We want to sell a robot that treats strawberries against mildew at night with UV-C light. It drives along the path between two raised rows and shines on both. We'd build about 60 a year, and parts and labour should stay under €25,000 each. The growers' own mechanics will look after it, so the battery has to come out with hand tools and without taking the lamp unit off.

The path is 1.1 m clear between the gutter legs, but gutters and leaves hang over it. Above 450 mm from the floor, nothing may be wider than 250 mm. The leaf zone is up to 250 mm deep, and its lowest leaves hang anywhere from 1.05 to 1.35 m up, depending on house and season. On its way between houses it must pass under beams at 1.5 m. Some paths are concrete. Others have heating pipes as rails: 51 mm pipe, 740 mm between centres, sometimes lying right on the floor. Expect floors 30 mm out from left wheel to right, and ramps of 1 in 10. It has to turn inside a 3 m circle, do 0.8 m/s on concrete, and weigh no more than 300 kg for our tail lift. Make it a 24 V machine that draws 800 W and runs 5 hours on a charge. Leave 2 kg to spare on the lamp unit for a sensor and dirt.

It's humid in there, with drips and splashes but no jet washing. UV-C hurts people, so the lamps must be out before anyone in the path is within 2.5 m, and the robot must stop before it touches them. As for us, we're a sheet-metal and machining shop. There's no money for moulds, and our tumbler takes nothing longer than 300 mm.

---

**A wide half and a thin half**

The 450 mm line splits the machine. Everything heavy goes below it, in a carrier with its deck at 390 mm. Above it stand a 180 mm wide pedestal, a mast box, the lamp panel on its two posts and two thin aerials. I budget 250 kg, so each wheel carries 250 × 9.81 / 4 = 613 N. A 1 in 10 ramp costs 245 N, and rolling at 3% another 74 N, together about 320 N.

**Turning inside 3 m**

Wheelbase is 730 mm, kingpins are 450 mm apart, and the inner wheel turns 35°. With only the front axle steered, the front bumper's corner would sweep a circle of 4.0 m. With both axles steered, the turning centre moves to mid-wheelbase and the circle shrinks to 2.7 m, so both steer.

Each axle has one screw actuator, a crank and two tie rods. Turning a standing wheel takes roughly 0.8 × 613 N × 66 mm = 32 N m, or 65 N m for two. The actuator's lever falls from 85 to 67 mm at the worst end of travel, which still gives 1,500 N × 67 mm = 100 N m. The screw locks itself, so no brake is needed.

The kingpins are 25 mm stainless 420, quenched and tempered. I estimate 410 MPa in their fillets when a wheel hits a 30 mm step, against a yield of 750 MPa. That is to be tested.

**One wheel for concrete and pipe**

Rail wheels that swing down would need four more mechanisms. Instead, each 250 mm rubber tyre carries a flange and a 165 mm drum outboard. On a pipe, the tyre hangs 42.5 mm below the drum's running surface. A 51 mm pipe lying on the floor therefore still leaves the tyre 8.5 mm clear. The drum's tread is polyurethane, to grip wet pipe.

The two front wheels are driven by 24 V planetary gearmotors. Rated force is 2 × 35 N m / 0.125 m = 560 N, against the 320 N needed. At 75 rpm the tyre runs at 0.98 m/s, the drum at 0.65 m/s.

With the load on a pipe, the outer of the two 6206 bearings sees 613 × 126 / 37 = 2.1 kN, well within its static rating of about 11 kN.

The tyres are solid, so a rigid chassis would lift a wheel on a 30 mm floor error. The rear axle therefore rocks 4° each way on a 25 mm pin, which gives 570 × tan 4° = 40 mm between tyres.

**Light on both rows from one row of lamps**

A bare tube shines all round. Eight 40 W lamps in an open frame serve both rows with 320 W. Two rows back to back would take 640 W of the 800.

A fixed panel would have to light 550 mm, from 1.05 to 1.6 m, and would never pass the 1.5 m beams. The panel therefore lifts 350 mm. Its 322 mm of visible glass covers 954 to 1,276 mm when down and 1,304 to 1,626 mm when up.

A drive between the posts would shade the lamps, so a slim actuator stands inside each 35 mm post. The panel, about 8 kg, plus the 2 kg reserve needs 98 N; the pair gives 600 N.

At full lift, the panel's foot and the glide on the post's top nearly meet and can't hold the panel upright. A 25 × 1.5 mm stainless tube therefore runs down inside each post, guided at two places 183 mm apart. A 100 N push at the panel's top puts 50 × 377 / 183 = 103 N on the lower guide of each post.

**Five hours, and a battery that comes out sideways**

800 W for 5 h is 4 kWh. Lead-acid, used to half its charge at about 35 Wh/kg, would weigh some 230 kg and break the 300 kg limit. A lithium iron phosphate pack of 25.6 V × 200 Ah = 5.1 kWh weighs 42 kg.

Lifting it out upwards would mean removing pedestal and deck. It stands instead on a drawer with two telescopic slides rated at 100 kg a pair. A mechanic takes out eleven skirt screws and two drawer screws and pulls; the pack unplugs itself. Four strap screws then free it for lifting.

**Keeping people out of the light**

A safety scanner under each end looks along the floor. Anything in the path within 2.8 m puts the lamps out and limits the speed to 0.3 m/s. Anything within 0.5 m ahead at full speed stops the wheels. The lamps also need a radio signal that the house has been searched and its doors are shut. The door switches come with a key switch, fitted outside the door that is shut last. Whoever has searched all the paths, with the other doors kept shut, turns the key there; any door that opens after that cancels the signal until the next search. These switches aren't in the model yet, and must be specified before release.

Sprung bumpers back up the scanners. Each hangs on four links and goes straight in by 52 mm. Three stop buttons open the drive and lamp contactors.

**What our shop can make at 60 a year**

The cost aim and the volume rule out moulds and castings.

- **Frame and axles:** sawn steel tube with laser-cut plates, welded. Pivot seats are bored or reamed after welding, because welding moves them.
- **Covers, tray and pedestal:** mostly laser-cut and folded sheet, 2 to 3 mm, with clinched threads. Sheets too long for the tumbler get a milled edge break of 0.2 to 0.3 mm where a hand meets the edge.
- **Shafts, hubs, kingpins and housings:** turned, then milled, broached or ground where they need it.
- **Panel and posts:** sawn aluminium tube running on milled acetal guides.
- **Mast cap:** sintered nylon, since its sloping hollow shape needs no tool that way.

Bought in are wheels, gearmotors, actuators, slides, bearings, battery, scanners, lamps and control units.

**Cables and order of assembly**

Towards the rear, power runs mostly on the right and signals on the left; towards the front, both run down the right side. Cables leave the battery bay through rubber membranes. Motor leads hang in loops that follow the steering, and the lamp cable has a loop for the lift's stroke.

Frame, axles and pedestal are welded and coated first. Bumpers and axles follow, then the equipped battery tray from below, the drawer from the left, wheels, covers and pedestal. The panel is lowered over the posts last; its actuators and guide tubes go in from above before its second face closes.

**Check against the brief**

- **Path 1.1 m:** met. The robot is 870 mm wide over its side guards; the scanner fields need 970 mm.
- **Under 250 mm wide above 450 mm:** met on concrete, 186 mm over screw heads. On pipe rails this holds while the pipes lie no more than about 50 mm off the floor, since the deck rises with them. How high they lie is still to be asked of the buyer; for higher ones the deck must come down.
- **Leaf zone:** met. With the lift set to suit, the glass spans all 250 mm, whether the lowest leaves hang at 1.05 or 1.35 m. The dose on the leaves is to be mapped.
- **1.5 m beams:** met, 1,323 mm lowered.
- **Pipe rails:** met at 740 mm. The drums suit about 720 to 770 mm and no narrower rail.
- **Floor 30 mm out:** met, 40 mm.
- **Ramp 1 in 10:** force met; grip on a wet ramp to be tested.
- **3 m circle:** met, 2.7 m.
- **0.8 m/s on concrete:** met on the level, 0.98 m/s; ramps are taken at 0.3 m/s. That stays open: either the buyer agrees to it, or the rear wheels need brakes too.
- **300 kg:** met on the 250 kg estimate; to be weighed.
- **24 V, 800 W, 5 h:** the pack holds 6.4 h at 800 W; the real draw is to be measured.
- **2 kg reserve:** met, 98 N of the lift's 600 N.
- **Battery removal:** met. The 42 kg pack needs two people or a hoist.
- **Lamps out at 2.5 m:** to be tested. The 2.8 m field is enough if they go out within 0.1 s. The scanner alone takes 0.07 s of that, so the delays of controller and ballasts have to be added up first.
- **Stop before contact:** to be tested on wet floors and wet pipes. Braking at 2.5 m/s² needs a friction of 0.51 at the front wheels; with all the spare distance used, it takes 0.26 on the level and 0.46 down a 1 in 10 ramp, and more in reverse, when those wheels carry less. That is too much to ask of a wet ramp, so ramps are taken at 0.3 m/s: with 0.22 m of the 0.25 m stop field left for braking, that takes (0.20 + 0.98) / 9.81 / 0.5 = 0.24, to be tested in reverse too. The computer slows the robot ahead of the ramps on its map. The safety controller's tilt monitor sets the same limit at 2° of pitch, which is 0.26 m onto a ramp that the map lacks. Until it has slowed there, with only the front wheels on the slope, a stop from full speed takes (1.25 + 0.49) / 9.81 / 0.5 = 0.35, to be tested as well. On slopes below 2°, full speed takes (1.25 + 0.34) / 9.81 / 0.5 = 0.32, also to be tested. The scanners see feet, not an arm reaching over from the next path; there only the door signal protects. Shut doors don't prove an empty house, so the signal also depends on the search and its key switch.
- **Splashes:** to be tested. The battery bay sheds and drains water but isn't sealed. Humid air gets in too, so the open axis boards need a protective lacquer.
- **€25,000:** not costed. Stock tube, folded sheet, bought drives and the absence of moulds serve it, but parts and shop hours must be priced before release.

One tight spot remains. With the rear bumper right in, a steered drum on the tilted axle clears its end plate by an estimated 5 mm. Welding and squeezed rubber buffers can take much of that, so the gap is to be measured on the first robot; if it closes, the plate's edge must be set back further.

design.py (build123d, millimetres) builds the pieces and their assembly, and ends with product, the parts list, where each made piece names the folder of its shop programs. Its other words: bodies: what moves as one, the first standing still; joins: how the copies of a body hold; joints: a tree, each at 0 in the pose drawn; stops: copies that meet at the end of a range; loops: pins that close a linkage; rolls: how it runs on the floor; springs: their two ends; cables: drawn only; order: each copy with the way it comes from, and how far; show: about six seconds of the product at work; along: threaded on before the wire is fixed; yearly: how many are made in a year; spec: the ratings, loads, sizes and flows of such a product; drives: what moves each axis; tools: tool points with their payload. Part 1 of 6:

FILE: design.py
"""Greenhouse UV-C treatment robot: a low four-wheel-steered carrier with a lifting lamp panel.

x runs across, y forward from the deck's rear edge, z up from the floor. Millimetres and degrees.
"""

import math

from build123d import *


X, Y, Z = Vector(1, 0, 0), Vector(0, 1, 0), Vector(0, 0, 1)
SIDES = (-1, 1)
UP = (Align.CENTER, Align.CENTER, Align.MIN)
DOWN = (Align.CENTER, Align.CENTER, Align.MAX)

# Threads: ISO metric coarse
PITCH = {3: 0.5, 4: 0.7, 5: 0.8, 6: 1, 8: 1.25, 10: 1.5, 12: 1.75, 16: 2}
TAP_DRILL = {3: 2.5, 4: 3.3, 5: 4.2, 6: 5, 8: 6.8, 10: 8.5, 12: 10.2}
CLEAR = {3: 3.4, 4: 4.5, 5: 5.5, 6: 6.6, 8: 9, 10: 11}
PILOT = {3.5: 2.8, 4.2: 3.3}  # for tapping screws
HEAD_WAY = 18  # lets an M8 cap screw and its washer into a tube, so that they clamp one wall only
CLINCH = {3: (4.2, 6.3, 1.5), 4: (5.4, 7.9, 2), 5: (6.4, 8.7, 2), 6: (8.7, 11, 4)}  # hole, body, height
RIVET_NUT = {4: (6, 9, 10, 5.5), 5: (7, 7.9, 11.9, 6.4), 6: (9, 13, 14, 7.5), 8: (11, 16, 16.5, 8.5)}  # hole, head, length, start of the thread
RIVET_NUT_HEAD = {4: 1, 5: 0.6, 6: 1.5, 8: 1.5}
DRILL_POINT = 118
LEAD_IN = 0.5
EDGE_BREAK, SCREEN_EDGE_BREAK = 0.3, 0.2  # milled on the open cut edges of sheets too large to tumble, and not drawn

# Catalogue units
ROD_END_D = 12  # bore in the ball (H7)
ROD_END_TH = 12  # thread
ROD_END_PITCH = 1.75  # thread pitch
ROD_END_B = 16  # ball width
ROD_END_C = 12  # eye width
ROD_END_HEAD = 32  # eye diameter
ROD_END_BALL = 22.23  # ball diameter
ROD_END_H = 54  # ball's centre to the end of the stud
ROD_END_TL = 33  # thread length
CABLE_GLAND_D = 16  # entry thread, major diameter
CABLE_GLAND_TL = 8  # length of the entry thread, from the hexagon
CABLE_GLAND_RING = 1  # sealing ring under the hexagon, squeezed
CABLE_GLAND_S = 19  # spanner size of body and dome nut
CABLE_GLAND_H = 23  # height above the panel, tightened
CABLE_GLAND_HEX = 5.5  # top of the body's hexagon above the panel
CABLE_GLAND_NECK = 16.1  # neck inside the dome nut
CABLE_GLAND_SEAL = 13.2  # outside of the seal
CABLE_GLAND_CMAX = 10  # thickest cable

# Body
WIDTH, DECK_L, DECK_Z, BELLY_Z = 800, 1100, 390, 120
SHEET, PLATE = 2, 3
INNER_W = WIDTH - 2 * SHEET
REAR_RUN, REAR_DROP = 55, 153
FRONT_RUN, FRONT_DROP = 59, 110
REAR_SLOPE, FRONT_SLOPE = math.hypot(REAR_RUN, REAR_DROP), math.hypot(FRONT_RUN, FRONT_DROP)
DECK_LIP, DECK_FLANGE, DECK_CORNER = 22, 34, 14
REAR_ARCH = [(-8, BELLY_Z, 3), (-8, 275, 8), (25, 305, 8), (255, 305, 8), (280, 243, 8), (280, BELLY_Z, 3)]
FRONT_ARCH = [(697, BELLY_Z, 3), (697, 234, 8), (758, 333, 8), (995, 333, 8), (1025, 275, 8), (1025, BELLY_Z, 3)]
RECESS_Y, RECESS_Z, RECESS_L, RECESS_H = 612, 228, 96, 166
RECESS_DEPTH = (12, 32)  # the shallow end keeps a flange that the brake can hold
RECESS_ANGLE = math.degrees(math.atan2(RECESS_DEPTH[1] - RECESS_DEPTH[0], RECESS_L))
ISOLATOR_AT, ISOLATOR_HOLE, ISOLATOR_WAY = (22, 18), 22.3, 36
ISOLATOR_BACK, ISOLATOR_PLATE, ISOLATOR_FLANGE, ISOLATOR_NUTS = 3, (30, 70), 32, (20, 44)  # it stands on the tray, so that the skirt comes off without a cable
GUARD_FOOT, GUARD_SCREW_EDGE, GUARD_SCREW_IN = 125, 25, 14
GUARDS = {"rear": (47, 120, 4, 15), "front": (110, 140, 4, 35)}  # length, height, thin end, thick end
DOUBLER_T, DOUBLER_TOP, DOUBLER_RUN, DOUBLER_IN, GUARD_HEAD_WAY = 4, 346, 110, 2, 8  # behind the flaps that carry the guards
END_W = INNER_W - 2 * DOUBLER_T
AERIALS, AERIAL_H = [(85, 580), (68, 606)], 150
DECK_CAP, DECK_CAP_HOLE = (115, 540), 30
DECK_SCREW_X = 180
DECK_STRIP, DECK_STRIP_Y, DECK_STRIP_SCREWS = (70, 376), 873, 290  # a wear strip along the free half of the deck
SPARE_FIXINGS = [(s * 76, 660) for s in SIDES]  # for other implements, closed by their screws

# Frame
TUBE, TUBE_WALL, TUBE_R = 40, 3, 4
FRAME_Z = DECK_Z - SHEET - TUBE / 2
FRAME_UNDER = FRAME_Z - TUBE / 2
RAIL_X = INNER_W / 2 - SHEET - RIVET_NUT_HEAD[6] - TUBE / 2
CROSS_L = 2 * RAIL_X - TUBE
BEARER_Y, CROSS_Y = (45, 485), (296, 694, 945, 1075)
RAIL_L, RAIL_Y = CROSS_Y[-1] - BEARER_Y[0] + TUBE, (CROSS_Y[-1] + BEARER_Y[0]) / 2
RAIL_NUTS = (-480, -160, 160, 480)
STRINGER_X, STRINGER_L = 150, CROSS_Y[0] - BEARER_Y[0] - TUBE
BOSS_D, BOSS_X = 20, 70  # implement face: 4 x M10 on 440 x 140, and two dowels
DOWEL, DOWEL_X = (8, 50), 35
CLIP_X, CLIP_D, CLIP_REACH = 330, 25, 21
SPLITTER_SCREW_X, FITTING_Z = 50, FRAME_UNDER - RIVET_NUT_HEAD[5]

# Battery bay. It sheds drips and splashes, and drains and breathes by a slot along the foot of each skirt.
# With the left skirt and two screws off, the battery runs out on two telescopic slides and unplugs itself. They hold it level, and lock at their end
# with its plug 11 clear of the deck's edge, where it is lifted off.
TRAY_Y, TRAY_L = (CROSS_Y[0] + CROSS_Y[1]) / 2, CROSS_Y[1] - CROSS_Y[0] - TUBE
TRAY_TOP, TRAY_LIP, TRAY_FLANGE, TRAY_FLANGE_Z = FRAME_UNDER - RIVET_NUT_HEAD[8], 36, 23, (148, 334)
TRAY_BOLTS_X, TRAY_BOLT_HOLE, TRAY_NUTS_Z, TRAY_NUT_OUT = (-250, 0, 250), 11, (168, 310), 14
LOOM_X, LOOM_Z, GROMMET_HOLE = 330, 312, 40
ENTRIES = {  # the hole's place and its end wall; then where each cable passes, right of and above the middle, and its diameter
    "Rear left entry": (-LOOM_X, -1, [(-2, 9, 5), (0, -10, 6), (0, 0, 4), (9, 2, 6), (-10, 0, 7)]),
    "Rear right entry": (LOOM_X, -1, [(8, 6, 6), (8, -6, 6), (-7, 6, 7), (-7, -6, 4)]),
    "Front signal entry": (211, 1, [(-4, 8, 5), (8, -6, 6), (8, 6, 4), (-4, -5, 7)]),
    "Front right entry": (LOOM_X, 1, [(-6, -6, 8), (6, -6, 8), (-6, 6, 5), (6, 6, 5)]),
}
FLOOR_Z = BELLY_Z + PLATE
BATTERY, MAT_T = (520, 240, 200), 3
SLIDE, SLIDE_Z, SLIDE_SCREWS, SLIDE_WEB = (610, 53, 19), 160, 568, 7.5  # the front slide is screwed to the tray's wall, the rear one to a bracket
SLIDE_BRACKET, BRACKET_TAB, BRACKET_NUTS = (32, 64), (40, 94), (18, 480)  # foot and height; the tab for the stop; the nuts in its foot
DRAWER_X, DRAWER_W, DRAWER_SIDE, DRAWER_Z = -316, BATTERY[1] + 2 * SHEET + 2, 56, FLOOR_Z + 8  # its outer end, from the battery's middle
SLIDE_Y = DRAWER_W / 2 + SLIDE[2]
BATTERY_AT = (-60, TRAY_Y + TRAY_L / 2 - PLATE - SLIDE_Y)
SLIDE_X = BATTERY_AT[0] + DRAWER_X + SLIDE[0] / 2
DRAWER_FRONT, DRAWER_GRIP, DRAWER_STOP = (6, 115), (110, 30), 20
DRAWER_SCREW = (SLIDE_Y - DRAWER_STOP / 2, 202)
BATTERY_Z = DRAWER_Z + SHEET + MAT_T
STRAP_Y, STRAP_W, STRAP_FOOT, STRAP_HOLE, STRAP_PLAY = 75, 30, 26, 16, 1
STRAP_PAD, PAD_SQUEEZED, PAD_X = (60, 30, 6), 4, 222
RACK_X, RACK_Z, RACK_H, RACK_FLANGE, RACK_NUT_OUT, RACK_FOOT_NUTS = 240, 235, 218, 28, 17, 240
RACK_WINDOW = (-140, -60)
BATTERY_PLUG, SHROUD, SHROUD_DEPTH = (26, 44, 24), (52, 32), 28
# units on the power panel, the tray's rear wall and the ballast plate: right of and above its middle, length, height, depth
UNITS = {
    "Fuse block": (-108, 78, 100, 56, 30),
    "Battery socket": (0, 78, 60, 44, 20),
    "Main fuse": (105, 78, 90, 34, 28),
    "Contactor": (-44, 12, 60, 46, 44),
    "Drive fuses": (47, 12, 70, 50, 30),
    "Charge diode": (128, 12, 40, 50, 30),
    "Servo drive": (-35, -60, 104, 52, 26),
    "Safety controller": (190, 55, 130, 80, 40),
    "Computer": (-75, 45, 150, 96, 46),
    "Converter": (20, -60, 90, 50, 26),
    "Ballast": (0, 0, 140, 44, 28),
    "Terminal block": (-120, 0, 70, 62, 24),
    "Lamp terminals": (120, 0, 70, 44, 24),
}
UNIT_EAR, SECOND_ONE, TERMINAL_H = 6, {"Contactor": -86, "Servo drive": 134}, 8
# their keyed sockets and studs: along, across, diameter
TERMINALS = {
    "Fuse block": {"plus": (38, 14, 14), "minus": (10, 14, 14), "drives": (38, -14, 14), "lamps": (10, -14, 12), "logic": (-38, -14, 10), "charge": (-38, 14, 10)},
    "Battery socket": {"plus": (18, 6, 14), "minus": (-18, 6, 14), "bus": (0, -12, 8)},
    "Main fuse": {"in": (30, 0, 14), "out": (-30, 0, 14), "charge": (0, 0, 10)},
    "Contactor": {"in": (18, -12, 14), "out": (-18, -12, 14), "coil": (0, 12, 8)},
    "Drive fuses": {"in": (-24, 12, 14), "drive 1": (0, 12, 12), "drive 2": (24, 12, 12), "steering": (-24, -12, 10), "lift": (0, -12, 8)},
    "Charge diode": {"in": (-12, 0, 10), "out": (12, 0, 10)},
    "Servo drive": {"supply": (38, 12, 12), "bus": (-38, -12, 8), "motor": (-38, 12, 14), "encoder": (0, 12, 9), "link": (38, -12, 8), "safety": (0, -12, 8)},
    "Ballast": {"in": (-56, 0, 10), "lamps": (56, 0, 10)},
    "Terminal block": {"trunk": (-25.5, 20, 12), "display": (-8.5, 20, 8), "radio": (8.5, 20, 8), "beacon": (25.5, 20, 8), "lift": (-8.5, 0, 8), "bus": (8.5, 0, 8), "monitors": (25.5, 0, 8),
                       **{f"ballast {k + 1}": (17 * k - 25.5, -20, 10) for k in range(4)}},
    "Lamp terminals": {f"ballast {k + 1}": (17 * k - 25.5, -11, 10) for k in range(4)},
}
# The units beside the battery have theirs in their ends, so that plugs and leads lie along the wall, out of the drawer's way: end, height, depth, thread
END_SOCKETS = {
    "Safety controller": {"implement": (1, 24, 26, 12), "rear": (1, -2, 26, 12), "steering": (1, -28, 26, 8), "front": (-1, 28, 30, 12), "coil 1": (-1, 7, 30, 8), "coil 2": (-1, -11, 30, 8),
                          "drive 1": (-1, -29, 30, 8), "aerial": (-1, 30, 12, 6), "bus": (-1, 11, 12, 8), "drive 2": (-1, -11, 12, 8), "supply": (-1, -29, 12, 8)},
    "Computer": {"service": (1, 30, 34, 12), "safety": (1, 4, 14, 8), "supply": (1, -32, 14, 8), "aerial": (-1, 34, 16, 6), "camera": (-1, 8, 32, 12), "drives": (-1, -30, 16, 8)},
    "Converter": {"in": (-1, 0, 15, 12), "safety": (1, 12, 15, 8), "computer": (1, -12, 15, 8)},
}
PLUGS = {12: (15, 34, 8, 1), 8: (10, 28, 6, 1), 6: (9, 20, 5, 0.75)}  # by thread: diameter, length, the thread's length and its pitch
UNIT_PLUGS = {12: "Unit plug M12", 8: "Unit plug M8", 6: "Aerial plug"}
BOARD, BOARD_HOLES, BOARD_STANDOFF, STANDOFF_HOLE, STEER_BOARD_AT = (120, 80, 1.6), (110, 70), 10, 4.2, (200, -50)
# plugs of the axis board: along it and across it, from its middle. The bus plug is a JST VH and the sensors' are JST XH, so that they cannot be swapped
BOARD_PLUGS = {"supply": (-42, -31), "motor 1": (-6, -33), "motor 2": (30, -33), "can": (-36, 32), "sensor 1": (-12, 32), "sensor 2": (12, 32), "monitors": (36, 32)}
PLUG_PEGS = (3, 12.3, 3)  # of the supply plug: beside its middle, their spacing and their diameter

# Wheels; u runs outward from the kingpin
AXLE_Y, KINGPIN_X = (130, 860), 225
TYRE_D, TYRE_U, RIM_D, RIM_WEB = 250, (20, 100), 190, 8
WHEEL_Z = TYRE_D / 2
WHEEL_PCD, WHEEL_SPIGOT = 100, 60
FLANGE_D, FLANGE_T = 225, 8
DRUM_U = (TYRE_U[1] + FLANGE_T, 190)
DRUM_D, DRUM_ROOT_D, DRUM_CONE, DRUM_GROOVES = 165, 180, 22, (150, 162, 174)
CORE_D, CORE_LIP_D, CORE_LIP, CORE_NECK_D, CORE_NECK, CUP_D, CUP_FLOOR_U = 106, 114, 4, 58, 12, (102, 66), 136
TREAD_PLAY = 0.4  # the polyurethane tread grips wet pipe; the key drives its core, and the bond between them carries 0.06 MPa at peak torque
HUB_D, HUB_U = 125, 78
SHAFT_D, COLLAR_D, STUB_D, STUB_L, SHAFT_END_U = 30, 40, 25, 28, 134
RELIEF_D, RELIEF_W, SHAFT_TAP, END_PLATE = 27.6, 3, 28, (48, 8)
KEY_W, KEY_H, KEY_DEPTH, KEYWAY_DEPTH = 8, 7, 4, 3.3  # DIN 6885 A
HUB_KEY, STUB_KEY = (106, 50), (-14, 22)  # middle, length
BEARING = (30, 62, 16)  # 6206
BEARING_U, SPACER_L, SEAL = 11, 21, (40, 52, 7)
SEAT_END = BEARING_U + 2 * BEARING[2] + SPACER_L
HOUSING_D, HOUSING_FLANGE, HOUSING_PILOT, HOUSING_END, HOUSING_PCD = 74, (105, 10), 72, 75, 90
KNUCKLE_T, KNUCKLE_W, KNUCKLE_TOP, KNUCKLE_BORE, KNUCKLE_R = 35, 90, 116, 55, 12
GEARBOX_FLANGE, MOTOR_U, MOTOR_D = (84, 8), (-80, -160, -192, -213), (70, 76, 72, 58)
MOTOR_PLUGS_U = (-105, -135)

# Steering
# The kingpin has no undercut. At its collar a brake stop (170 N m) gives 215 MPa in the fillet and a 30 mm step (320 N m) 410, against a yield of 750
KINGPIN_D, KINGPIN_IN, KINGPIN_FILLET, BUSH_D, BUSH_L, BUSH_FLANGE, END_PLAY = 25, 50, 1.5, 28, 20, 1.5, 0.8
ARM_Z, ARM_T, ARM_W, ARM_SCREW_Y, ARM_PIN = WHEEL_Z + KNUCKLE_TOP, 12, 35, 32, (-25, 90)
KINGPIN_WAY, KINGPIN_VENT, KINGPIN_VENT_Y = KINGPIN_D + 2 * KINGPIN_FILLET + 0.5, 5, KNUCKLE_TOP - KINGPIN_IN - 6
PIN_COLLAR, MAGNET, MAGNET_CARRIER = (35, 8.5), (6, 2.5), (10, 8, 5)  # the carrier's head, its height and its stem
V_RING = (34, 43, 6, 0.8)  # free bore, outside, fitted height, and how far its lip is bent back
EYE_Z, EYE_W, EYE_H = ARM_Z + ARM_T + PIN_COLLAR[1] + BUSH_FLANGE, 45, 62
KINGPIN_TOP, STUD_L = EYE_Z + EYE_H + BUSH_FLANGE + END_PLAY, 20
BEAM_Z, BEAM_H, BEAM_L = 297, 50, 2 * KINGPIN_X - EYE_W
CRANK_T, CRANK_PIN, CRANK_LEVER, CRANK_SWING, CRANK_POST_D, CRANK_BUSH_D = 20, (20, 76), 85, 35, 20, 23
TIE_L, TIE_AF, TIE_TAP = 114, 18, 26
TIE_Z = ARM_Z - ROD_END_B / 2
RAM_PIN, RAM_Z, RAM_SHUT, RAM_EYE, RAM_BOSS = (-255, 80), 281, 205, 19.6, 10
RAM_L = math.hypot(RAM_PIN[0], CRANK_LEVER - RAM_PIN[1])
RAM_BRACKET_Z, RAM_BRACKET_T, RAM_BOSS_D, RAM_PIN_D = RAM_Z + 2 * RAM_BOSS, 12, 22, 10
PIVOT_D, PIVOT_TUBE, PIVOT_BUSH_D, LUG_T, LUG_GAP, LUG_R, LUG_WINDOW = 25, (38, 70), 28, 8, 74, 25, (45, 345, 30)
PIVOT_WASHER = (17, 50, 3)  # ISO 7093 M16: it spans the lug's bore, which is wider than the nut
ROCK, BUFFER_D = 4, 30
AXLE_GAP = FRAME_UNDER - RIVET_NUT_HEAD[8] - BEAM_Z - BEAM_H / 2
# The pin alone places the front axle. Its spacers stop short of the frame, shims fill what the welding leaves (0.5 to 3.5), and its screws have play
AXLE_SHIM, AXLE_BOLT_HOLE = (35, 30, 2), 11
AXLE_SPACER = (24, AXLE_GAP - AXLE_SHIM[2])
# the buffer is met at the end of the swing
BUFFER_H = AXLE_GAP + BEAM_H / 2 - (STRINGER_X + BUFFER_D / 2) * math.tan(math.radians(ROCK)) - BEAM_H / 2 / math.cos(math.radians(ROCK))
SENSOR_FOOT_X, SENSOR_RISER_X, SENSOR_Z, SENSOR_W, SENSOR_SCREWS = 182, 199, 360, 40, 11

# Bumpers; places run outward from the frame's end tube and up from the floor.
# Each hangs on a parallelogram of links and goes straight in by 52 mm, with 55 to 130 N. It trips the stop within 6 mm, and from 0.3 m/s
# the robot stands after 31 mm more. It backs up the scanner at its end, which stops the robot before anything is touched.
BUMPER_W = END_W - 6
BUMPER = {"rear": [(107, 226), (168, 150), (168, 118), (148, 118)], "front": [(100, 252), (170, 209), (170, 126), (150, 126)]}
CHEEK_BACK = {"rear": (105, 4), "front": (86, 12)}  # its back edge, and how far that ends below the skin's top
CHEEK_RAKE = {"rear": 10, "front": 0}  # that edge's foot is set back, so that the pushed-in bumper clears the steered drum on the rocked axle
LINK, LINK_LEAN, LINK_Z, LINK_PINS, LINK_PLAY = (150, 30, 8), 10, 297, (-18, 32), 0.5
LINK_REACH, LOW_PIN_Z = LINK[0] * math.sin(math.radians(LINK_LEAN)), LINK_Z - LINK[0] * math.cos(math.radians(LINK_LEAN))
LOW_PINS = [y + LINK_REACH for y in LINK_PINS]
TORSION_TUBE, TORSION_AT = (25, 3), 70  # it ties the two inner links, so that a push on one corner moves the whole bumper
HANGER_X, HANGER_T, RIB_T, BUMPER_BUSH = 112, 8, 6, (12, 1)
LINK_X = HANGER_X + HANGER_T / 2 + LINK_PLAY + BUMPER_BUSH[1] + LINK[2] / 2
RIB_X = LINK_X + LINK[2] / 2 + LINK_PLAY + BUMPER_BUSH[1] + RIB_T / 2
SPRING_X, SPRING_Z, SPRING_SEAT, END_BUFFER = 40, 187, -5, (25, 20)  # two rubber buffers guide each spring and end the stroke
SPRING_D, SPRING_WIRE, SPRING_COILS, SPRING_FREE, SPRING_L = 30, 2, 9, 132, RIVET_NUT_HEAD[6] + 2 * END_BUFFER[1] + 2 * LINK_REACH
BAR, BAR_FACE = (2 * RIB_X - RIB_T, 30, 10), SPRING_SEAT + SPRING_L
BRACE_Y, BRACE_L = SPRING_SEAT - TUBE / 2, 2 * HANGER_X - HANGER_T
# Only at rest does steel cover a switch: the inner link's edge, by two thirds. The outer link is bowed round it, and passes about 3 clear of its rim
SWITCH_AT, SWITCH_WAY, SWITCH_WAY_SLANT, LINK_BOW = (15, SPRING_Z), 18, 4, [(LINK[1] / 2, -68), (25, -125)]
SCANNER, SCANNER_Y, SCANNER_SCREW_X, SCANNER_Z = 80, -20, 50, SPRING_Z - TUBE / 2 - RIVET_NUT_HEAD[5]  # it looks out under the bumper
# Each scanner looks along the floor at a height of 100. Its fields are 970 wide, 50 beyond the guards on each side, and bend with the steering. From the bumper they reach:
#   protective field, 500 at 1 m/s (100 to react, 200 to brake at 2.5 m/s2, 200 to spare) and 250 at 0.3 m/s; lamp field, 2800; warning field, 10 m

# Rear and front slopes; s runs down from the deck's edge
FASCIA_S, FASCIA_SCREWS_S, FASCIA_SCREWS_X = (5, 123), (13, 114.5), (-207, -68, 68, 207)
RAIL_S, RETURN_L, END_FLANGE, END_NUT_IN = 106, 20, 22, 14
RAIL_FLANGE_S, FRONT_FLANGE_S, FRONT_NUTS_S = (126, 154), (33, 112), (42, 95)
STOP_HOLE, REAR_STOP_S, FRONT_STOP = 22.3, 128, (133, 55)
LIGHT_X, LIGHT_S, LIGHT_SCREWS, LIGHT_HOLE, FRONT_APRON, FRONT_LIGHT_Z = 302, 140, 160, 8, 24, 266
CONTROLS_S, SOCKET_X, SOCKET_SCREWS, SOCKET_CUT = 52, -141, 68, (44, 22)
BUTTONS_X, BUTTON_HOLE, BEZEL = (93, 118.5, 144, 169.5), 16.2, (138, 116, 24)
SHIELD_W, BLOCK, BLOCK_S, BLOCK_SCREWS = (168, 110), (104, 100, 6), 54, [(x, s) for x in (-44, 44) for s in (28, 84)]
CONTACT_X, CONTACT, CONTACT_POCKET, CONTACT_SCREWS = 15, (60, 16, 4), (70, 25, 3), 32
CONTACT_SLEEVE, LUG_RING = (10, 10), (5.3, 9.5, 1)  # the middle screw clamps contact, brass sleeve and cable lug, with no plastic between
CAMERA_S, CAMERA_L, CAMERA_W, CAMERA_CUT, CAMERA_SCREWS_S = 62, 104, (56, 40), (26, 40), (32, 98)

# Pedestal and mast
MAST_Y, POST_Y = sum(BEARER_Y) / 2, 195
BASE, PEDESTAL_L, PEDESTAL_W, PEDESTAL_Z = (194, 480, 6), 480, 180, (450, 595)
PEDESTAL_FLANGE, COVER_SCREWS_Y, COVER_SCREW_IN = 22, (-145, 0, 145), 13
COVER_RETURN, RETURN_SCREW_X, RETURN_SCREWS_Z = 32, 70, (481, 564)
BOLT_WAY = 20  # lets the mast's screws and their driver through the pedestal
POST, POST_WALL, POST_R, SOCKET_TUBE = 35, 2, 3, 40
POST_Z, POST_BOLTS_Z, POST_LEAD_Z, POST_LEAD_D = (DECK_Z + BASE[2], 1280), (490, 555), 520, 14
WEB_H, WEB_Z = 128, 521
BALLASTS = [(y, z) for y in (-85, 85) for z in (-27, 27)]
MAST_UNITS, LIFT_BOARD_AT, DRAIN_D = [(name, UNITS[name][:2]) for name in ("Terminal block", "Lamp terminals")], (0, 0), 5
DECK_PLUG, LAMP_OUTLET, LAMP_PLUG_D = (40, 115), (20, UNITS["Lamp terminals"][0]), 25
MAST_WAYS, MAST_WAY_D = [(35, -220), (35, -165)], 20
SOCKET_X_OFF, POST_SLEEVE = SOCKET_TUBE / 2 - POST_WALL - POST / 2, (12, 40)  # the post lies against one wall of its socket
MAST_BOX, MAST_BOX_Y, MAST_BOX_TOP = 100, 78, 733
CAP_W, CAP_H, CAP_WALL, CAP_SPIGOT, CAP_SCREW_Z = 94, (60, 82), 3, 14, 7
BEACON, BEACON_D, DISPLAY, DISPLAY_HOLE = (15, 760), 46, (-12, 708), 22.5
BUTTON_BOX, BUTTON_BOX_AT, BUTTON_BOX_SCREWS = (76, 76, 56), (-16, 648), [(-18, -24), (18, 26)]
MAST_STOP, MAST_GLAND, LID_SCREWS, LID_T, TRUNK_D = (-11, 8), (19, -8), 62, 4, 10
RADIO, RADIO_AT, RADIO_SCREWS = (29, 80, 112), (72, 656), 76

# Lamp panel; heights from its lower edge
PANEL_Z, PANEL_L, PANEL_H, PANEL_T = 992, 480, 410, 55
LIFT = (-92, 258)
STILE, PANEL_RAIL_H, PANEL_WALL = (50, 70), 30, 3
STILE_H, STILE_Y = PANEL_H - SHEET, (PANEL_L - STILE[1]) / 2
OPENING = (PANEL_L - 2 * STILE[1], STILE_H - 2 * PANEL_RAIL_H)
FACE_T, SCREEN_T, SCREEN_BAR, SCREEN_ROWS = 1.5, 1, 2.5, 6
STILE_SCREW_Y, STILE_SCREWS_Z, FOOT_SCREW_Z, PANEL_RAIL_SCREW_Y = 227, [40 + 56 * k for k in range(7)], 11, 76
# Each post is a lifting column. A guide tube, pinned to the panel's top, runs down inside it round the actuator, on a shoe at its end and in the glide on the post's top.
# At full lift these two are still 183 apart: a push of 100 N at the panel's top gives them 100 and 150 N, and the tube 30 MPa. The actuator's rod floats on the pin, and only lifts
LIFT_PIN_Z, LIFT_PIN_D, LIFT_TUBE_D, LIFT_ROD_D, LIFT_MOTOR = 397, 6, 20, 14, (28, 180)
LIFT_SHUT = PANEL_Z + LIFT[0] + LIFT_PIN_Z - POST_BOLTS_Z[1]
GUIDE_TUBE, GUIDE_PLAY, GUIDE_ENDS = (25, 1.5), 0.3, (LIFT_MOTOR[1] + 5 - LIFT_SHUT, 9)  # its ends, from the pin
GUIDE_HEAD, GUIDE_HEAD_LIP, SHOE_H, SHOE_BEAD, SHOE_SLIT = (36, 20), 2, 20, (24.2, 4), 5
FOOT_OUT, FOOT_IN, FOOT_SHOULDER, FOOT_INSERT, GLIDE_H, GLIDE_LIP, GLIDE_CHAMFER = 30, 18, 2, (5, 8), 16, 6, 1
GLIDE_SCREW_Z, GLIDE_SCREW_HEAD = POST_Z[1] - 4.5, (6.5, 2)  # it is reached through the stile, under the panel's face
GLIDE_PLAY, TUBE_PLAY = (0.4, 2), 0.4  # across, and along the robot, where it takes up the welded spacing of the posts; on or in a drawn tube
GLIDE, FOOT = [STILE[0] - 2 * PANEL_WALL - play for play in GLIDE_PLAY], [size - 2 * PANEL_WALL - TUBE_PLAY for size in STILE]
LAMPS, LAMP_PITCH, LAMP_D, LAMP_L, LAMP_SOCKET_D, LAMP_GROMMET = 8, 38, 15, 357, 19, 20  # T5 tubes on G10q sockets
LAMPS_Y = [(k - (LAMPS - 1) / 2) * LAMP_PITCH for k in range(LAMPS)]
REFLECTOR, REFLECTOR_SCREWS = (20, 46, 13), 250  # back, mouth, depth
HANDLE_D, HANDLE_SPAN, HANDLE_DROP, HANDLE_R = 8, 2 * LAMP_PITCH, 25, 12
PANEL_PLUG_Y, ANTENNA_LEAD_Y, ANTENNA_LEAD_HOLE, LID_SCREW_Y = sum(LAMPS_Y[:2]) / 2, -156, 10, 114
# The inlet sits between two lamps in the floor of a box under the rail, 34 below the sockets' backs, so that their leads bend down to it
INLET_BOX, INLET_BOX_Y, INLET_ROOM, INLET_ROOM_R, INLET_SCREWS = (46, 76, 27), -103, (36, 52, 21), 8.5, 64
CONDUIT, CONDUIT_IN = (6, 0.5), 8  # it keeps the lamps' light off the antenna's lead
RAIL_WINDOW, RAIL_COVER_W, RAIL_DRAIN_Y = (36, 134, 75, 11), 46, 125  # the sockets are wired through two windows in the rail's underside
RAIL_COVER_SCREWS = [(s * 14, y) for s in SIDES for y in (-161, 0, 161)]
INLET_BOX_SCREWS = [(0, INLET_BOX_Y + s * INLET_SCREWS / 2) for s in SIDES]
BALL_RACE = (46, 9.5)  # pitch circle and ball of the 6206


# ---------------------------------------------------------------- sketches and features


def outline(corners):
    """A face through the corners (u, v) or (u, v, radius)."""
    points, turns, edges = [Vector(c[0], c[1]) for c in corners], [], []
    for k, (p, c) in enumerate(zip(points, corners)):
        a, b = (points[k - 1] - p).normalized(), (points[(k + 1) % len(points)] - p).normalized()
        r, half = c[2] if len(c) > 2 else 0, math.radians(a.get_angle(b)) / 2
        turns.append((p + a * (r / math.tan(half)), p + (a + b).normalized() * (r / math.sin(half) - r), p + b * (r / math.tan(half))) if r else (p,))
    for turn, following in zip(turns, turns[1:] + turns[:1]):
        if len(turn) == 3:
            edges.append(Edge.make_three_point_arc(*turn))
        if (following[0] - turn[-1]).length > 1e-6:
            edges.append(Edge.make_line(turn[-1], following[0]))
    face = Face(Wire(edges))
    return face if face.normal_at().Z > 0 else -face


def oblong(w, h, r=0, at=(0, 0)):
    return outline([(at[0] + u * w / 2, at[1] + v * h / 2, r) for u, v in ((-1, -1), (1, -1), (1, 1), (-1, 1))])


def inset(path, t):
    """The path moved t to its left."""
    ways = [(Vector(b) - Vector(a)).normalized() for a, b in zip(path, path[1:])]
    lefts = [Z.cross(w) for w in [ways[0], *ways, ways[-1]]]
    return [tuple(Vector(p) + (a + b) * (t / (1 + a.dot(b))))[:2] for p, a, b in zip(path, lefts, lefts[1:])]


def folded(path, t):
    """The section of a bent sheet that lies to the left of the path; the inside radius is one thickness."""
    left = [(Vector(b) - Vector(a)).cross(Vector(c) - Vector(b)).Z > 0 for a, b, c in zip(path, path[1:], path[2:])]
    near = zip(path, [0, *(2 * t if turn else t for turn in left), 0])
    far = zip(inset(path, t), [0, *(t if turn else 2 * t for turn in left), 0])
    return outline([(*p, r) for p, r in near] + [(*p, r) for p, r in far][::-1])


def turned(corners):
    """Half the section of a round piece about z, through (diameter, z) or (diameter, z, chamfer)."""
    points, cut = [Vector(c[0] / 2, c[1]) for c in corners], []
    for k, (p, c) in enumerate(zip(points, corners)):
        cut += [p + (q - p).normalized() * c[2] for q in (points[k - 1], points[(k + 1) % len(points)])] if len(c) > 2 else [p]
    return Plane.XZ * outline([(p.X, p.Y) for p in cut])


def ring(bore, outside, z0, z1, edge=0):
    broken = (edge,) if edge else ()
    inner = broken if bore else ()
    return turned([(bore, z0, *inner), (outside, z0, *broken), (outside, z1, *broken), (bore, z1, *inner)])


def tube(w, h, wall, r):
    return oblong(w, h, r) - (oblong(w - 2 * wall, h - 2 * wall, r - wall) if r > wall else oblong(w - 2 * wall, h - 2 * wall))


def hexagon(flats, z=0):
    return Pos(0, 0, z) * outline(circle_of(flats / math.cos(math.radians(30)), 6, 0))


def circle_of(d, count=4, start=45):
    return [(d / 2 * math.cos(a), d / 2 * math.sin(a)) for a in (math.radians(start + 360 * k / count) for k in range(count))]


def corners_of(w, h):
    return [(u * w / 2, v * h / 2) for u in SIDES for v in SIDES]


def facing(at, z=Z, x=None):
    """The place at a point whose z axis runs along z."""
    return Location(Plane(origin=at, z_dir=z, x_dir=x or (Y if abs(Vector(z).normalized().X) > 0.9 else X)))


def holes(d, points, axis=Z, depth=None):
    with Locations(*[facing(p, axis) for p in points]):
        Hole(d / 2, depth)


def blind(d, depth, drill, beyond, points, axis=Z):
    """Blind holes, plain, tapped or reamed, into the face that looks along axis; the drill runs on beyond them."""
    end = -depth - beyond
    step = [(d, -depth), (drill, -depth)] if d > drill else []
    cut = turned([(0, 0), (d, 0), *step, (drill, end), (0, end - drill / 2 / math.tan(math.radians(DRILL_POINT / 2)))])
    for p in points:
        revolve(facing(p, axis) * cut, Axis(p, axis), mode=Mode.SUBTRACT)


def tapped(d, depth, points, axis=Z):
    blind(d, depth, TAP_DRILL[d], 3 * PITCH[d], points, axis)


def lead_ins(d, points, axis=Z):
    """Chamfers the mouths of holes in the face that looks along axis."""
    for p in points:
        revolve(facing(p, axis) * turned([(0, 0), (d + 2 * LEAD_IN, 0), (d, -LEAD_IN), (0, -LEAD_IN)]), Axis(p, axis), mode=Mode.SUBTRACT)


def seat(d, low, high, at=(0, 0)):
    """A through hole along z for a bush or a pin, with a lead-in at each end."""
    holes(d, [at])
    lead_ins(d, [(*at, low)], -Z)
    lead_ins(d, [(*at, high)])


def countersunk(d, points, below=0):
    """For ISO 10642 screws whose heads lie so far below the face."""
    with Locations(*points):
        CounterSinkHole(CLEAR[d] / 2, round(1.12 * d, 1) + below, counter_sink_angle=90)


def side_flanges(width, y0, y1, depth, t):
    """Folds both edges of a web that lies under z = 0 down, from y0 to y1, with a relief at each end."""
    with Locations(*[(s * width / 2, (y0 + y1) / 2, -t / 2) for s in SIDES]):
        Box(5 * t, y1 - y0 + 2 * t, t, mode=Mode.SUBTRACT)
    extrude(Plane.XZ.offset(-y1) * folded([(width / 2, -depth), (width / 2, 0), (-width / 2, 0), (-width / 2, -depth)], t), y1 - y0)


def keyway_through(bore, z0, z1):
    extrude(Plane.XY.offset(z0) * oblong(bore / 2 + KEYWAY_DEPTH, KEY_W, at=((bore / 2 + KEYWAY_DEPTH) / 2, 0)), z1 - z0, mode=Mode.SUBTRACT)


def ears(name, at=None):
    """The two screws of an electrical unit on its panel."""
    u, v = at or UNITS[name][:2]
    return [(u + s * (UNITS[name][2] / 2 + UNIT_EAR), v) for s in SIDES]


def rows(name):
    """Where a unit stands; of drives and contactors there are two."""
    u, v = UNITS[name][:2]
    return [(name, (u, v))] + ([(name, (u + SECOND_ONE[name], v))] if name in SECOND_ONE else [])


def board_holes(at=(0, 0)):
    return [(at[0] + u, at[1] + v) for u, v in corners_of(*BOARD_HOLES)]


REAR_FACE = facing((0, 0, DECK_Z), (0, -REAR_DROP, REAR_RUN), X)
FRONT_FACE = facing((0, DECK_L, DECK_Z), (0, FRONT_DROP, FRONT_RUN), -X)
APRON = facing((0, DECK_L + FRONT_RUN, FRONT_LIGHT_Z), Y, -X)
RECESS = Location((INNER_W / 2 - sum(RECESS_DEPTH) / 2, RECESS_Y, RECESS_Z), (0, 0, RECESS_ANGLE)) * facing((0, 0, 0), X, Y)
ISOLATOR = RECESS * Pos(*ISOLATOR_AT, -ISOLATOR_BACK)
BAY_WALLS = {s: TRAY_Y + s * (TRAY_L / 2 - PLATE) for s in SIDES}
RACK, BAY_WALL = facing((RACK_X, TRAY_Y, RACK_Z), X, Y), facing((0, BAY_WALLS[-1], RACK_Z), Y, -X)


def spot(frame, *p):
    return (frame * Pos(*p)).position


def end_nuts(end):
    """The screws that tie the light rail or the front cover to a skirt, as (y, z)."""
    spots = [spot(REAR_FACE, 0, -sum(RAIL_FLANGE_S) / 2, -END_NUT_IN)] if end == "rear" else [spot(FRONT_FACE, 0, -s, -END_NUT_IN) for s in FRONT_NUTS_S]
    return [(p.Y, p.Z) for p in spots]


GUARD_Y = {"rear": REAR_ARCH[0][0], "front": FRONT_ARCH[-1][0]}
TRAY_NUTS = [(TRAY_Y + s * (TRAY_L / 2 + TRAY_NUT_OUT), z) for s in SIDES for z in TRAY_NUTS_Z]
GUARD_SCREWS = {end: [(GUARD_Y[end] + way * GUARD_SCREW_IN, GUARD_FOOT + z) for z in (GUARD_SCREW_EDGE, GUARDS[end][1] - GUARD_SCREW_EDGE)] for end, way in (("rear", -1), ("front", 1))}
STRAP_SCREWS = corners_of(BATTERY[0] + 2 * (STRAP_PLAY + STRAP_HOLE), 2 * STRAP_Y)
SLIDE_HOLES = [k * SLIDE_SCREWS / 2 for k in (-1, 0, 1)]  # the drawer takes the outer two, beyond the battery's ends
BRACKET_BOLTS = [(SLIDE_X + k * BRACKET_NUTS[1] / 2, BATTERY_AT[1] - SLIDE_Y + BRACKET_NUTS[0]) for k in (-1, 0, 1)]
RACK_FOOT_SCREWS = [(RACK_X + RACK_NUT_OUT, TRAY_Y + s * RACK_FOOT_NUTS / 2) for s in SIDES]
ISOLATOR_REACH = (BAY_WALLS[1] - ISOLATOR.position.Y) / math.cos(math.radians(RECESS_ANGLE))
FRONT_WALL_SCREWS = [(RACK_X + RACK_NUT_OUT, z) for z in TRAY_NUTS_Z] + [(spot(ISOLATOR, ISOLATOR_REACH, 0).X - ISOLATOR_NUTS[0], ISOLATOR.position.Z + s * ISOLATOR_NUTS[1] / 2) for s in SIDES]
POWER_UNITS = [unit for name in ("Fuse block", "Battery socket", "Main fuse", "Contactor", "Drive fuses", "Charge diode", "Servo drive") for unit in rows(name)]
CONTROL_UNITS = [unit for name in ("Safety controller", "Computer", "Converter") for unit in rows(name)]
DOWELS = [(DOWEL_X, y) for y in BEARER_Y]
IMPLEMENT_BOLTS = [(s * BOSS_X, y) for s in SIDES for y in BEARER_Y]
MAST_BOLTS = [(x, y - MAST_Y) for x, y in IMPLEMENT_BOLTS]
DECK_SCREWS = [(s * DECK_SCREW_X, y) for s in SIDES for y in (CROSS_Y[0], BEARER_Y[1])]
STRIP_SCREWS = [(0, DECK_STRIP_Y + s * DECK_STRIP_SCREWS / 2) for s in SIDES]
LIGHT_HOLES = [s * LIGHT_X + e * LIGHT_SCREWS / 2 for s in SIDES for e in SIDES]
CONTACT_HOLES = [(s * CONTACT_X, -CONTROLS_S + e * CONTACT_SCREWS / 2) for s in SIDES for e in SIDES]
CONTACT_STUDS = [(s * CONTACT_X, -CONTROLS_S) for s in SIDES]
FACE_SCREWS = [(s * STILE_SCREW_Y, z) for s in SIDES for z in STILE_SCREWS_Z] + [(s * PANEL_RAIL_SCREW_Y, z) for s in SIDES for z in (PANEL_RAIL_H / 2, STILE_H - PANEL_RAIL_H / 2)]
FOOT_SCREWS = [(s * STILE_SCREW_Y, FOOT_SCREW_Z) for s in SIDES]
COVER_SCREWS = [(y, z) for y in COVER_SCREWS_Y for z in (PEDESTAL_Z[0] + COVER_SCREW_IN, PEDESTAL_Z[1] - COVER_SCREW_IN)]


# ---------------------------------------------------------------- frame and battery bay


def make_side_rail():
    with BuildPart() as rail:
        extrude(Plane.XZ * tube(TUBE, TUBE, TUBE_WALL, TUBE_R), RAIL_L / 2, both=True)
        holes(RIVET_NUT[6][0], [(TUBE / 2, y, 0) for y in RAIL_NUTS], X, 2 * TUBE_WALL)
    return rail.part


def cross_tube():
    extrude(Plane.YZ * tube(TUBE, TUBE, TUBE_WALL, TUBE_R), CROSS_L / 2, both=True)
    holes(RIVET_NUT[5][0], [(s * x, 0, -TUBE / 2) for s in SIDES for x in (CLIP_X - CLIP_REACH, DECK_SCREW_X, SPLITTER_SCREW_X)], Z, 2 * TUBE_WALL)
    holes(3, [(s * DECK_SCREW_X, 0, TUBE / 2) for s in SIDES], Z, 2 * TUBE_WALL)


def make_cross_member():
    with BuildPart() as member:
        cross_tube()
        holes(RIVET_NUT[8][0], [(x, 0, -TUBE / 2) for x in TRAY_BOLTS_X], Z, 2 * TUBE_WALL)
    return member.part


def make_bearer():
    with BuildPart() as bearer:
        cross_tube()
        holes(BOSS_D, [(s * BOSS_X, 0, 0) for s in SIDES])
        holes(DOWEL[0], [(DOWEL_X, 0, 0)])
    return bearer.part


def make_implement_boss():
    with BuildPart() as boss:
        revolve(ring(0, BOSS_D - 0.3, -TUBE / 2, TUBE / 2, 1))
        holes(10, [(0, 0, 0)])
    return boss.part


def make_stringer():
    """The origin lies over the axle."""
    start = BEARER_Y[0] + TUBE / 2 - AXLE_Y[0]
    with BuildPart() as stringer:
        extrude(Plane.XZ.offset(-start - STRINGER_L) * tube(TUBE, TUBE, TUBE_WALL, TUBE_R), STRINGER_L)
        holes(RIVET_NUT[8][0], [(0, 0, -TUBE / 2)], Z, 2 * TUBE_WALL)
    return stringer.part


def make_axle_lug():
    x, top, low = STRINGER_X - TUBE / 2, FRAME_Z + TUBE / 2 - TUBE_R - BEAM_Z, FRAME_UNDER - BEAM_Z
    with BuildPart() as lug:
        extrude(outline([(x, top), (-x, top), (-x, low, 4), (-LUG_R, -LUG_R, 20), (LUG_R, -LUG_R, 20), (x, low, 4)]), LUG_T / 2, both=True)
        seat(PIVOT_D, -LUG_T / 2, LUG_T / 2)
        holes(LUG_WINDOW[2], [(s * LUG_WINDOW[0], LUG_WINDOW[1] - BEAM_Z) for s in SIDES])
    return lug.part


def make_bumper_hanger():
    """It is welded under and behind the frame's end tube. The torsion tube swings in its throat, and rests against the throat's end."""
    back, front, half = BRACE_Y - TUBE / 2 - 3, LINK_PINS[1] + 15, TUBE / 2
    rest, middle, way = LINK_PINS[0] + TORSION_AT * math.sin(math.radians(LINK_LEAN)) + TORSION_TUBE[0] / 2, LINK_Z - TORSION_AT + 0.5, TORSION_TUBE[0] / 2 + 1.5
    saddle = [(back + 10, 330, 10), (back + 10, FRAME_Z + half - TUBE_R, 2), (-half, FRAME_Z + half - TUBE_R), (-half, FRAME_UNDER), (half - TUBE_R, FRAME_UNDER), (half - TUBE_R, 318, 8)]
    nose = [(front, LINK_Z + 14, 10), (front, LINK_Z - 14, 10), (front - 5, LINK_Z - 27, 10), (front - 5, 218, 8), (SWITCH_AT[0] + 14, 206, 6), (SWITCH_AT[0] + 14, SPRING_Z - half - 4, 6)]
    throat = [(back, middle - way, 2), (rest, middle - way, 10), (rest, middle + way, 10), (back, middle + way, 2)]
    with BuildPart() as hanger:
        extrude(outline([*saddle, *nose, (back, SPRING_Z - half - 4, 3), *throat, (back, 320, 10)]), HANGER_T / 2, both=True)
        holes(8, [(y, LINK_Z) for y in LINK_PINS])
        holes(12, [SWITCH_AT])
    return hanger.part


def make_bumper_brace():
    """It ties the two hangers, seats the springs and carries the scanner."""
    with BuildPart() as brace:
        extrude(Plane.YZ * tube(TUBE, TUBE, TUBE_WALL, TUBE_R), BRACE_L / 2, both=True)
        holes(RIVET_NUT[6][0], [(s * SPRING_X, TUBE / 2, 0) for s in SIDES], Y, 2 * TUBE_WALL)
        holes(RIVET_NUT[5][0], [(s * SCANNER_SCREW_X, 0, -TUBE / 2) for s in SIDES], Z, 2 * TUBE_WALL)
    return brace.part

def make_battery_tray():
    """It hangs under two cross members by its lips; the origin lies under the middle of its floor."""
    half, lip, edge, here = TRAY_L / 2, TRAY_TOP - PLATE - BELLY_Z, INNER_W / 2, Vector(0, TRAY_Y, BELLY_Z)
    with BuildPart() as tray:
        extrude(Plane.YZ * folded([(-half - TRAY_LIP, lip), (-half, lip), (-half, 0), (half, 0), (half, lip), (half + TRAY_LIP, lip)], PLATE), edge - 2 * PLATE, both=True)
        flange = Plane.XY.offset(TRAY_FLANGE_Z[0] - BELLY_Z) * folded([(-edge, half + TRAY_FLANGE), (-edge, half - PLATE), (edge, half - PLATE), (edge, half + TRAY_FLANGE)], PLATE)
        extrude([flange, Rot(0, 0, 180) * flange], TRAY_FLANGE_Z[1] - TRAY_FLANGE_Z[0])
        holes(TRAY_BOLT_HOLE, [(x, y - TRAY_Y, lip) for x in TRAY_BOLTS_X for y in CROSS_Y[:2]], Z, 2 * PLATE)
        holes(GROMMET_HOLE, [(x, s * half, LOOM_Z - BELLY_Z) for x, s, cables in ENTRIES.values()], Y, 2 * PLATE)
        holes(CLEAR[6], [(x, half, z - BELLY_Z) for x, z in FRONT_WALL_SCREWS], Y, 2 * PLATE)
        holes(CLINCH[4][0], [spot(BAY_WALL, *p) - here for name, at in CONTROL_UNITS for p in ears(name, at)], Y, 2 * PLATE)
        holes(STANDOFF_HOLE, [spot(BAY_WALL, *p) - here for p in board_holes(STEER_BOARD_AT)], Y, 2 * PLATE)
        holes(CLINCH[6][0], [(0, y - TRAY_Y, z - BELLY_Z) for y, z in TRAY_NUTS], X)
        holes(CLEAR[6], [(SLIDE_X + x, half, SLIDE_Z - BELLY_Z) for x in SLIDE_HOLES], Y, 2 * PLATE)
        holes(CLEAR[6], [(x, y - TRAY_Y, 0) for x, y in RACK_FOOT_SCREWS + BRACKET_BOLTS], Z, 2 * PLATE)
    return tray.part


def make_slide_bracket():
    """The origin lies on the tray's floor, under the middle of the face that takes the slide."""
    (foot, high), (tab, top), length = SLIDE_BRACKET, BRACKET_TAB, SLIDE[0]
    with BuildPart() as bracket:
        extrude(Plane.YZ * folded([(-PLATE, top), (-PLATE, 0), (foot, 0)], PLATE), length / 2, both=True)
        extrude(Plane.XZ * oblong(length, 2 * top, 6, (tab, high + top)), 2 * PLATE, both=True, mode=Mode.SUBTRACT)
        holes(CLEAR[6], [(x, 0, SLIDE_Z - FLOOR_Z) for x in SLIDE_HOLES], Y)
        holes(CLINCH[6][0], [(x - SLIDE_X, BRACKET_NUTS[0], 0) for x, y in BRACKET_BOLTS])
    return bracket.part


def make_drawer_stop():
    with BuildPart() as stop:
        Box(DRAWER_STOP, DRAWER_STOP, DRAWER_STOP)
        holes(8, [(0, 0, 0)], X)
    return stop.part


def make_drawer():
    """The origin lies under the battery's middle."""
    half = DRAWER_W / 2
    with BuildPart() as drawer:
        extrude(Plane.YZ.offset(DRAWER_X) * folded([(-half, DRAWER_SIDE), (-half, 0), (half, 0), (half, DRAWER_SIDE)], SHEET), SLIDE[0])
        holes(CLINCH[6][0], STRAP_SCREWS)
        holes(CLEAR[6], [(SLIDE_X - BATTERY_AT[0] + x, 0, SLIDE_Z - DRAWER_Z) for x in SLIDE_HOLES[::2]], Y)
    return drawer.part


def make_drawer_front():
    """Its ears stand over the slides and are screwed to the stops; the slot takes a hand."""
    (t, high), half, (y, z) = DRAWER_FRONT, DRAWER_W / 2, (DRAWER_SCREW[0], DRAWER_SCREW[1] - DRAWER_Z)
    side = [(half, 0, 2), (half, z - 12, 2), (y + 9, z - 12, 6), (y + 9, z + 12, 6), (half - 20, z + 12, 10), (DRAWER_GRIP[0] / 2 + 15, high, 15)]
    with BuildPart() as front:
        with BuildSketch():
            add(outline(side + [(-u, v, r) for u, v, r in side[::-1]]))
            with Locations((0, high - DRAWER_GRIP[1])):
                SlotOverall(*DRAWER_GRIP, mode=Mode.SUBTRACT)
        extrude(amount=t)
        holes(CLEAR[8], [(s * y, z) for s in SIDES])
    return front.part


def make_battery_mat():
    with BuildPart() as mat:
        extrude(oblong(BATTERY[0], BATTERY[1] - 2 * SHEET, 10), MAT_T)
    return mat.part


def make_battery_strap():
    """Its legs stop the battery's ends, and its back squeezes two pads onto the lid."""
    half, top = BATTERY[0] / 2 + STRAP_PLAY, MAT_T + BATTERY[2] + PAD_SQUEEZED
    with BuildPart() as strap:
        extrude(Plane.XZ * folded([(-half - STRAP_FOOT, 0), (-half, 0), (-half, top), (half, top), (half, 0), (half + STRAP_FOOT, 0)], SHEET), STRAP_W / 2, both=True)
        holes(CLEAR[6], [(s * (half + STRAP_HOLE), 0, 0) for s in SIDES])
    return strap.part


def make_strap_pad():
    with BuildPart() as pad:
        extrude(oblong(*STRAP_PAD[:2], 2), STRAP_PAD[2])
    return pad.part


def make_power_panel():
    """x runs along the robot and z out of the face that carries the units. It stands on the floor and against the front wall, and is free at its other edges."""
    wall, floor, rear = BAY_WALLS[1] - TRAY_Y, FLOOR_Z - RACK_Z, BAY_WALLS[-1] + PLATE - TRAY_Y
    with BuildPart() as panel:
        extrude(Plane.XY.offset(-PLATE) * outline([(rear, floor + 2 * PLATE), (wall - 4 * PLATE, floor + 2 * PLATE), (wall - 2 * PLATE, floor + 4 * PLATE), (wall - 2 * PLATE, RACK_H / 2), (rear, RACK_H / 2)]), PLATE)
        extrude(Plane.YZ.offset(rear) * folded([(floor, RACK_FLANGE), (floor, -PLATE), (0, -PLATE)], PLATE), wall - 4 * PLATE - rear)
        extrude(Plane.XZ.offset(-RACK_H / 2) * folded([(0, -PLATE), (wall, -PLATE), (wall, RACK_FLANGE)], PLATE), RACK_H / 2 - floor - 4 * PLATE)
        holes(CLINCH[6][0], [(wall, z - RACK_Z, RACK_NUT_OUT) for z in TRAY_NUTS_Z], X)
        holes(CLINCH[6][0], [(y - TRAY_Y, floor, RACK_NUT_OUT) for x, y in RACK_FOOT_SCREWS], Y)
        holes(GROMMET_HOLE, [RACK_WINDOW])
        extrude(oblong(SHROUD[0] + 1, SHROUD[1] + 1, 3, UNITS["Battery socket"][:2]), -PLATE, mode=Mode.SUBTRACT)
        holes(CLINCH[4][0], [p for name, at in POWER_UNITS for p in ears(name, at)])
    return panel.part


def make_isolator_bracket():
    """The origin lies on the isolator's axis; its flange lies on the tray's front wall."""
    slant = math.radians(RECESS_ANGLE)
    corner, way = Vector(ISOLATOR_REACH, 0, 0), Vector(math.sin(slant), 0, -math.cos(slant))
    tip = corner + way * ISOLATOR_FLANGE
    with BuildPart() as bracket:
        extrude(Plane.XZ * folded([(tip.X, tip.Z), (ISOLATOR_REACH, 0), (-ISOLATOR_PLATE[0], 0)], SHEET), ISOLATOR_PLATE[1] / 2, both=True)
        holes(ISOLATOR_HOLE, [(0, 0)])
        holes(CLINCH[6][0], [corner + way * ISOLATOR_NUTS[0] + Y * (s * ISOLATOR_NUTS[1] / 2) for s in SIDES], way.cross(Y), 2 * SHEET)
    return bracket.part


def make_axis_board():
    with BuildPart() as board:
        extrude(oblong(BOARD[0], BOARD[1], 3), BOARD[2])
        holes(3.2, board_holes())
        holes(PLUG_PEGS[2], [(BOARD_PLUGS["supply"][0] + PLUG_PEGS[0], BOARD_PLUGS["supply"][1] + s * PLUG_PEGS[1] / 2) for s in SIDES])
    return board.part


# ---------------------------------------------------------------- axles


def make_axle_beam():
    with BuildPart() as beam:
        extrude(Plane.YZ * tube(TUBE, BEAM_H, TUBE_WALL, TUBE_R), BEAM_L / 2, both=True)
        holes(PIVOT_TUBE[0], [(0, 0, 0)], Y)
        holes(AXLE_BOLT_HOLE, [(s * STRINGER_X, 0, BEAM_H / 2) for s in SIDES], Z, 2 * TUBE_WALL)
        holes(HEAD_WAY, [(s * STRINGER_X, 0, -BEAM_H / 2) for s in SIDES], Z, 2 * TUBE_WALL)
        holes(3, [(-SENSOR_FOOT_X, s * SENSOR_SCREWS, BEAM_H / 2) for s in SIDES], Z, 2 * TUBE_WALL)
    return beam.part


def make_kingpin_eye():
    with BuildPart() as eye:
        extrude(oblong(EYE_W, EYE_W), EYE_H)
        seat(BUSH_D, 0, EYE_H)
    return eye.part


def make_pivot_tube():
    with BuildPart() as sleeve:
        revolve(ring(PIVOT_BUSH_D, PIVOT_TUBE[0] - 0.3, -PIVOT_TUBE[1] / 2, PIVOT_TUBE[1] / 2, LEAD_IN))
    return sleeve.part


def make_crank_post():
    """The origin lies on the face that is welded under the beam."""
    collar = ARM_Z + CRANK_T + END_PLAY - BEAM_Z + BEAM_H / 2
    end = collar - CRANK_T - BUSH_FLANGE - 2 * END_PLAY
    with BuildPart() as post:
        revolve(turned([(0, 0), (30, 0, 1), (30, collar, LEAD_IN), (CRANK_POST_D - 0.04, collar), (CRANK_POST_D - 0.04, end, LEAD_IN), *stud_end(12, end, -1), (0, end - STUD_L)]))
    return post.part


def stud_end(d, shoulder, way, length=STUD_L):
    """A threaded end beyond a shoulder, with its relief."""
    root = d - 1.5 * PITCH[d] - 0.1
    return [(round(root, 1), shoulder), (round(root, 1), shoulder + way * 3), (d, shoulder + way * 3), (d, shoulder + way * length, 1.2)]


def make_actuator_bracket():
    """The origin lies on the kingpin."""
    x, y, half = RAM_PIN[0] + KINGPIN_X, RAM_PIN[1], EYE_W / 2
    with BuildPart() as bracket:
        extrude(outline([(-half, half), (half, half), (x + 14, y + 16, 10), (x - 20, y + 16, 10)]), RAM_BRACKET_T)
        holes(8, [(x, y, 0)])
    return bracket.part


def make_actuator_boss():
    """Welded over a tapped hole, it backs the shoulder screw right up to the actuator's eye."""
    with BuildPart() as boss:
        revolve(ring(RAM_PIN_D, RAM_BOSS_D, 0, RAM_BOSS, LEAD_IN))
    return boss.part


def make_pivot_pin():
    half = LUG_GAP / 2 + LUG_T
    with BuildPart() as pin:
        revolve(turned([(0, half + 5), (32, half + 5, LEAD_IN), (32, half), (PIVOT_D - 0.04, half), (PIVOT_D - 0.04, -half + 0.2, 1), *stud_end(16, -half + 0.2, -1, 26), (0, -half - 25.8)]))
        with Locations(*[(s * 16, 0, half) for s in SIDES]):
            Box(5, 32, 5, align=UP, mode=Mode.SUBTRACT)  # flats for a 27 spanner
    return pin.part


def make_axle_spacer():
    with BuildPart() as spacer:
        revolve(ring(AXLE_BOLT_HOLE, AXLE_SPACER[0], 0, AXLE_SPACER[1], LEAD_IN))
    return spacer.part


def make_knuckle():
    """z runs out along the axle and y up."""
    with BuildPart() as knuckle:
        extrude(oblong(KNUCKLE_W, KNUCKLE_TOP + KNUCKLE_W / 2, at=(0, (KNUCKLE_TOP - KNUCKLE_W / 2) / 2)), KNUCKLE_T / 2, both=True)
        holes(KNUCKLE_BORE, [(0, 0, 0)])
        holes(HOUSING_PILOT, [(0, 0, KNUCKLE_T / 2)], Z, KNUCKLE_T / 2 - BEARING_U)
        holes(8, circle_of(HOUSING_PCD))
        blind(KINGPIN_D, KINGPIN_IN + 2, KINGPIN_D - 0.5, 2, [(0, KNUCKLE_TOP, 0)], Y)
        lead_ins(KINGPIN_D, [(0, KNUCKLE_TOP, 0)], Y)
        holes(KINGPIN_VENT, [(0, KINGPIN_VENT_Y, 0)])
        tapped(8, 16, [(s * ARM_SCREW_Y, KNUCKLE_TOP, 0) for s in SIDES], Y)
    return knuckle.part


def make_kingpin():
    """The origin lies on the knuckle's top. It is pressed in until its collar meets the steering arm, which also draws it out again; the lower bush's flange stands on the collar."""
    top, (collar, high) = KINGPIN_TOP - ARM_Z, PIN_COLLAR
    foot = [(0, -KINGPIN_IN), (KINGPIN_D + 0.04, -KINGPIN_IN, 1), (KINGPIN_D + 0.04, ARM_T), (collar, ARM_T, LEAD_IN)]
    journal = [(collar, ARM_T + high, LEAD_IN), (KINGPIN_D - 0.04, ARM_T + high), (KINGPIN_D - 0.04, top, LEAD_IN)]
    with BuildPart() as pin:
        revolve(turned([*foot, *journal, *stud_end(12, top, 1), (0, top + STUD_L)]))
        fillet([e for e in pin.edges().filter_by(GeomType.CIRCLE).filter_by_position(Axis.Z, ARM_T - 0.1, ARM_T + high + 0.1) if e.radius < KINGPIN_WAY / 2], KINGPIN_FILLET)
        blind(MAGNET_CARRIER[2], MAGNET_CARRIER[2] + 1, MAGNET_CARRIER[2], 0.5, [(0, 0, top + STUD_L)])
    return pin.part


def make_magnet_carrier():
    """Brass, to hold the sensor's magnet 5.5 clear of the kingpin; the origin lies on the kingpin's end."""
    head, high, stem = MAGNET_CARRIER
    with BuildPart() as carrier:
        revolve(turned([(0, -stem), (stem - 0.05, -stem, LEAD_IN), (stem - 0.05, 0), (head, 0), (head, high, LEAD_IN), (0, high)]))
        holes(MAGNET[0] + 0.1, [(0, 0, high)], Z, MAGNET[1])
    return carrier.part
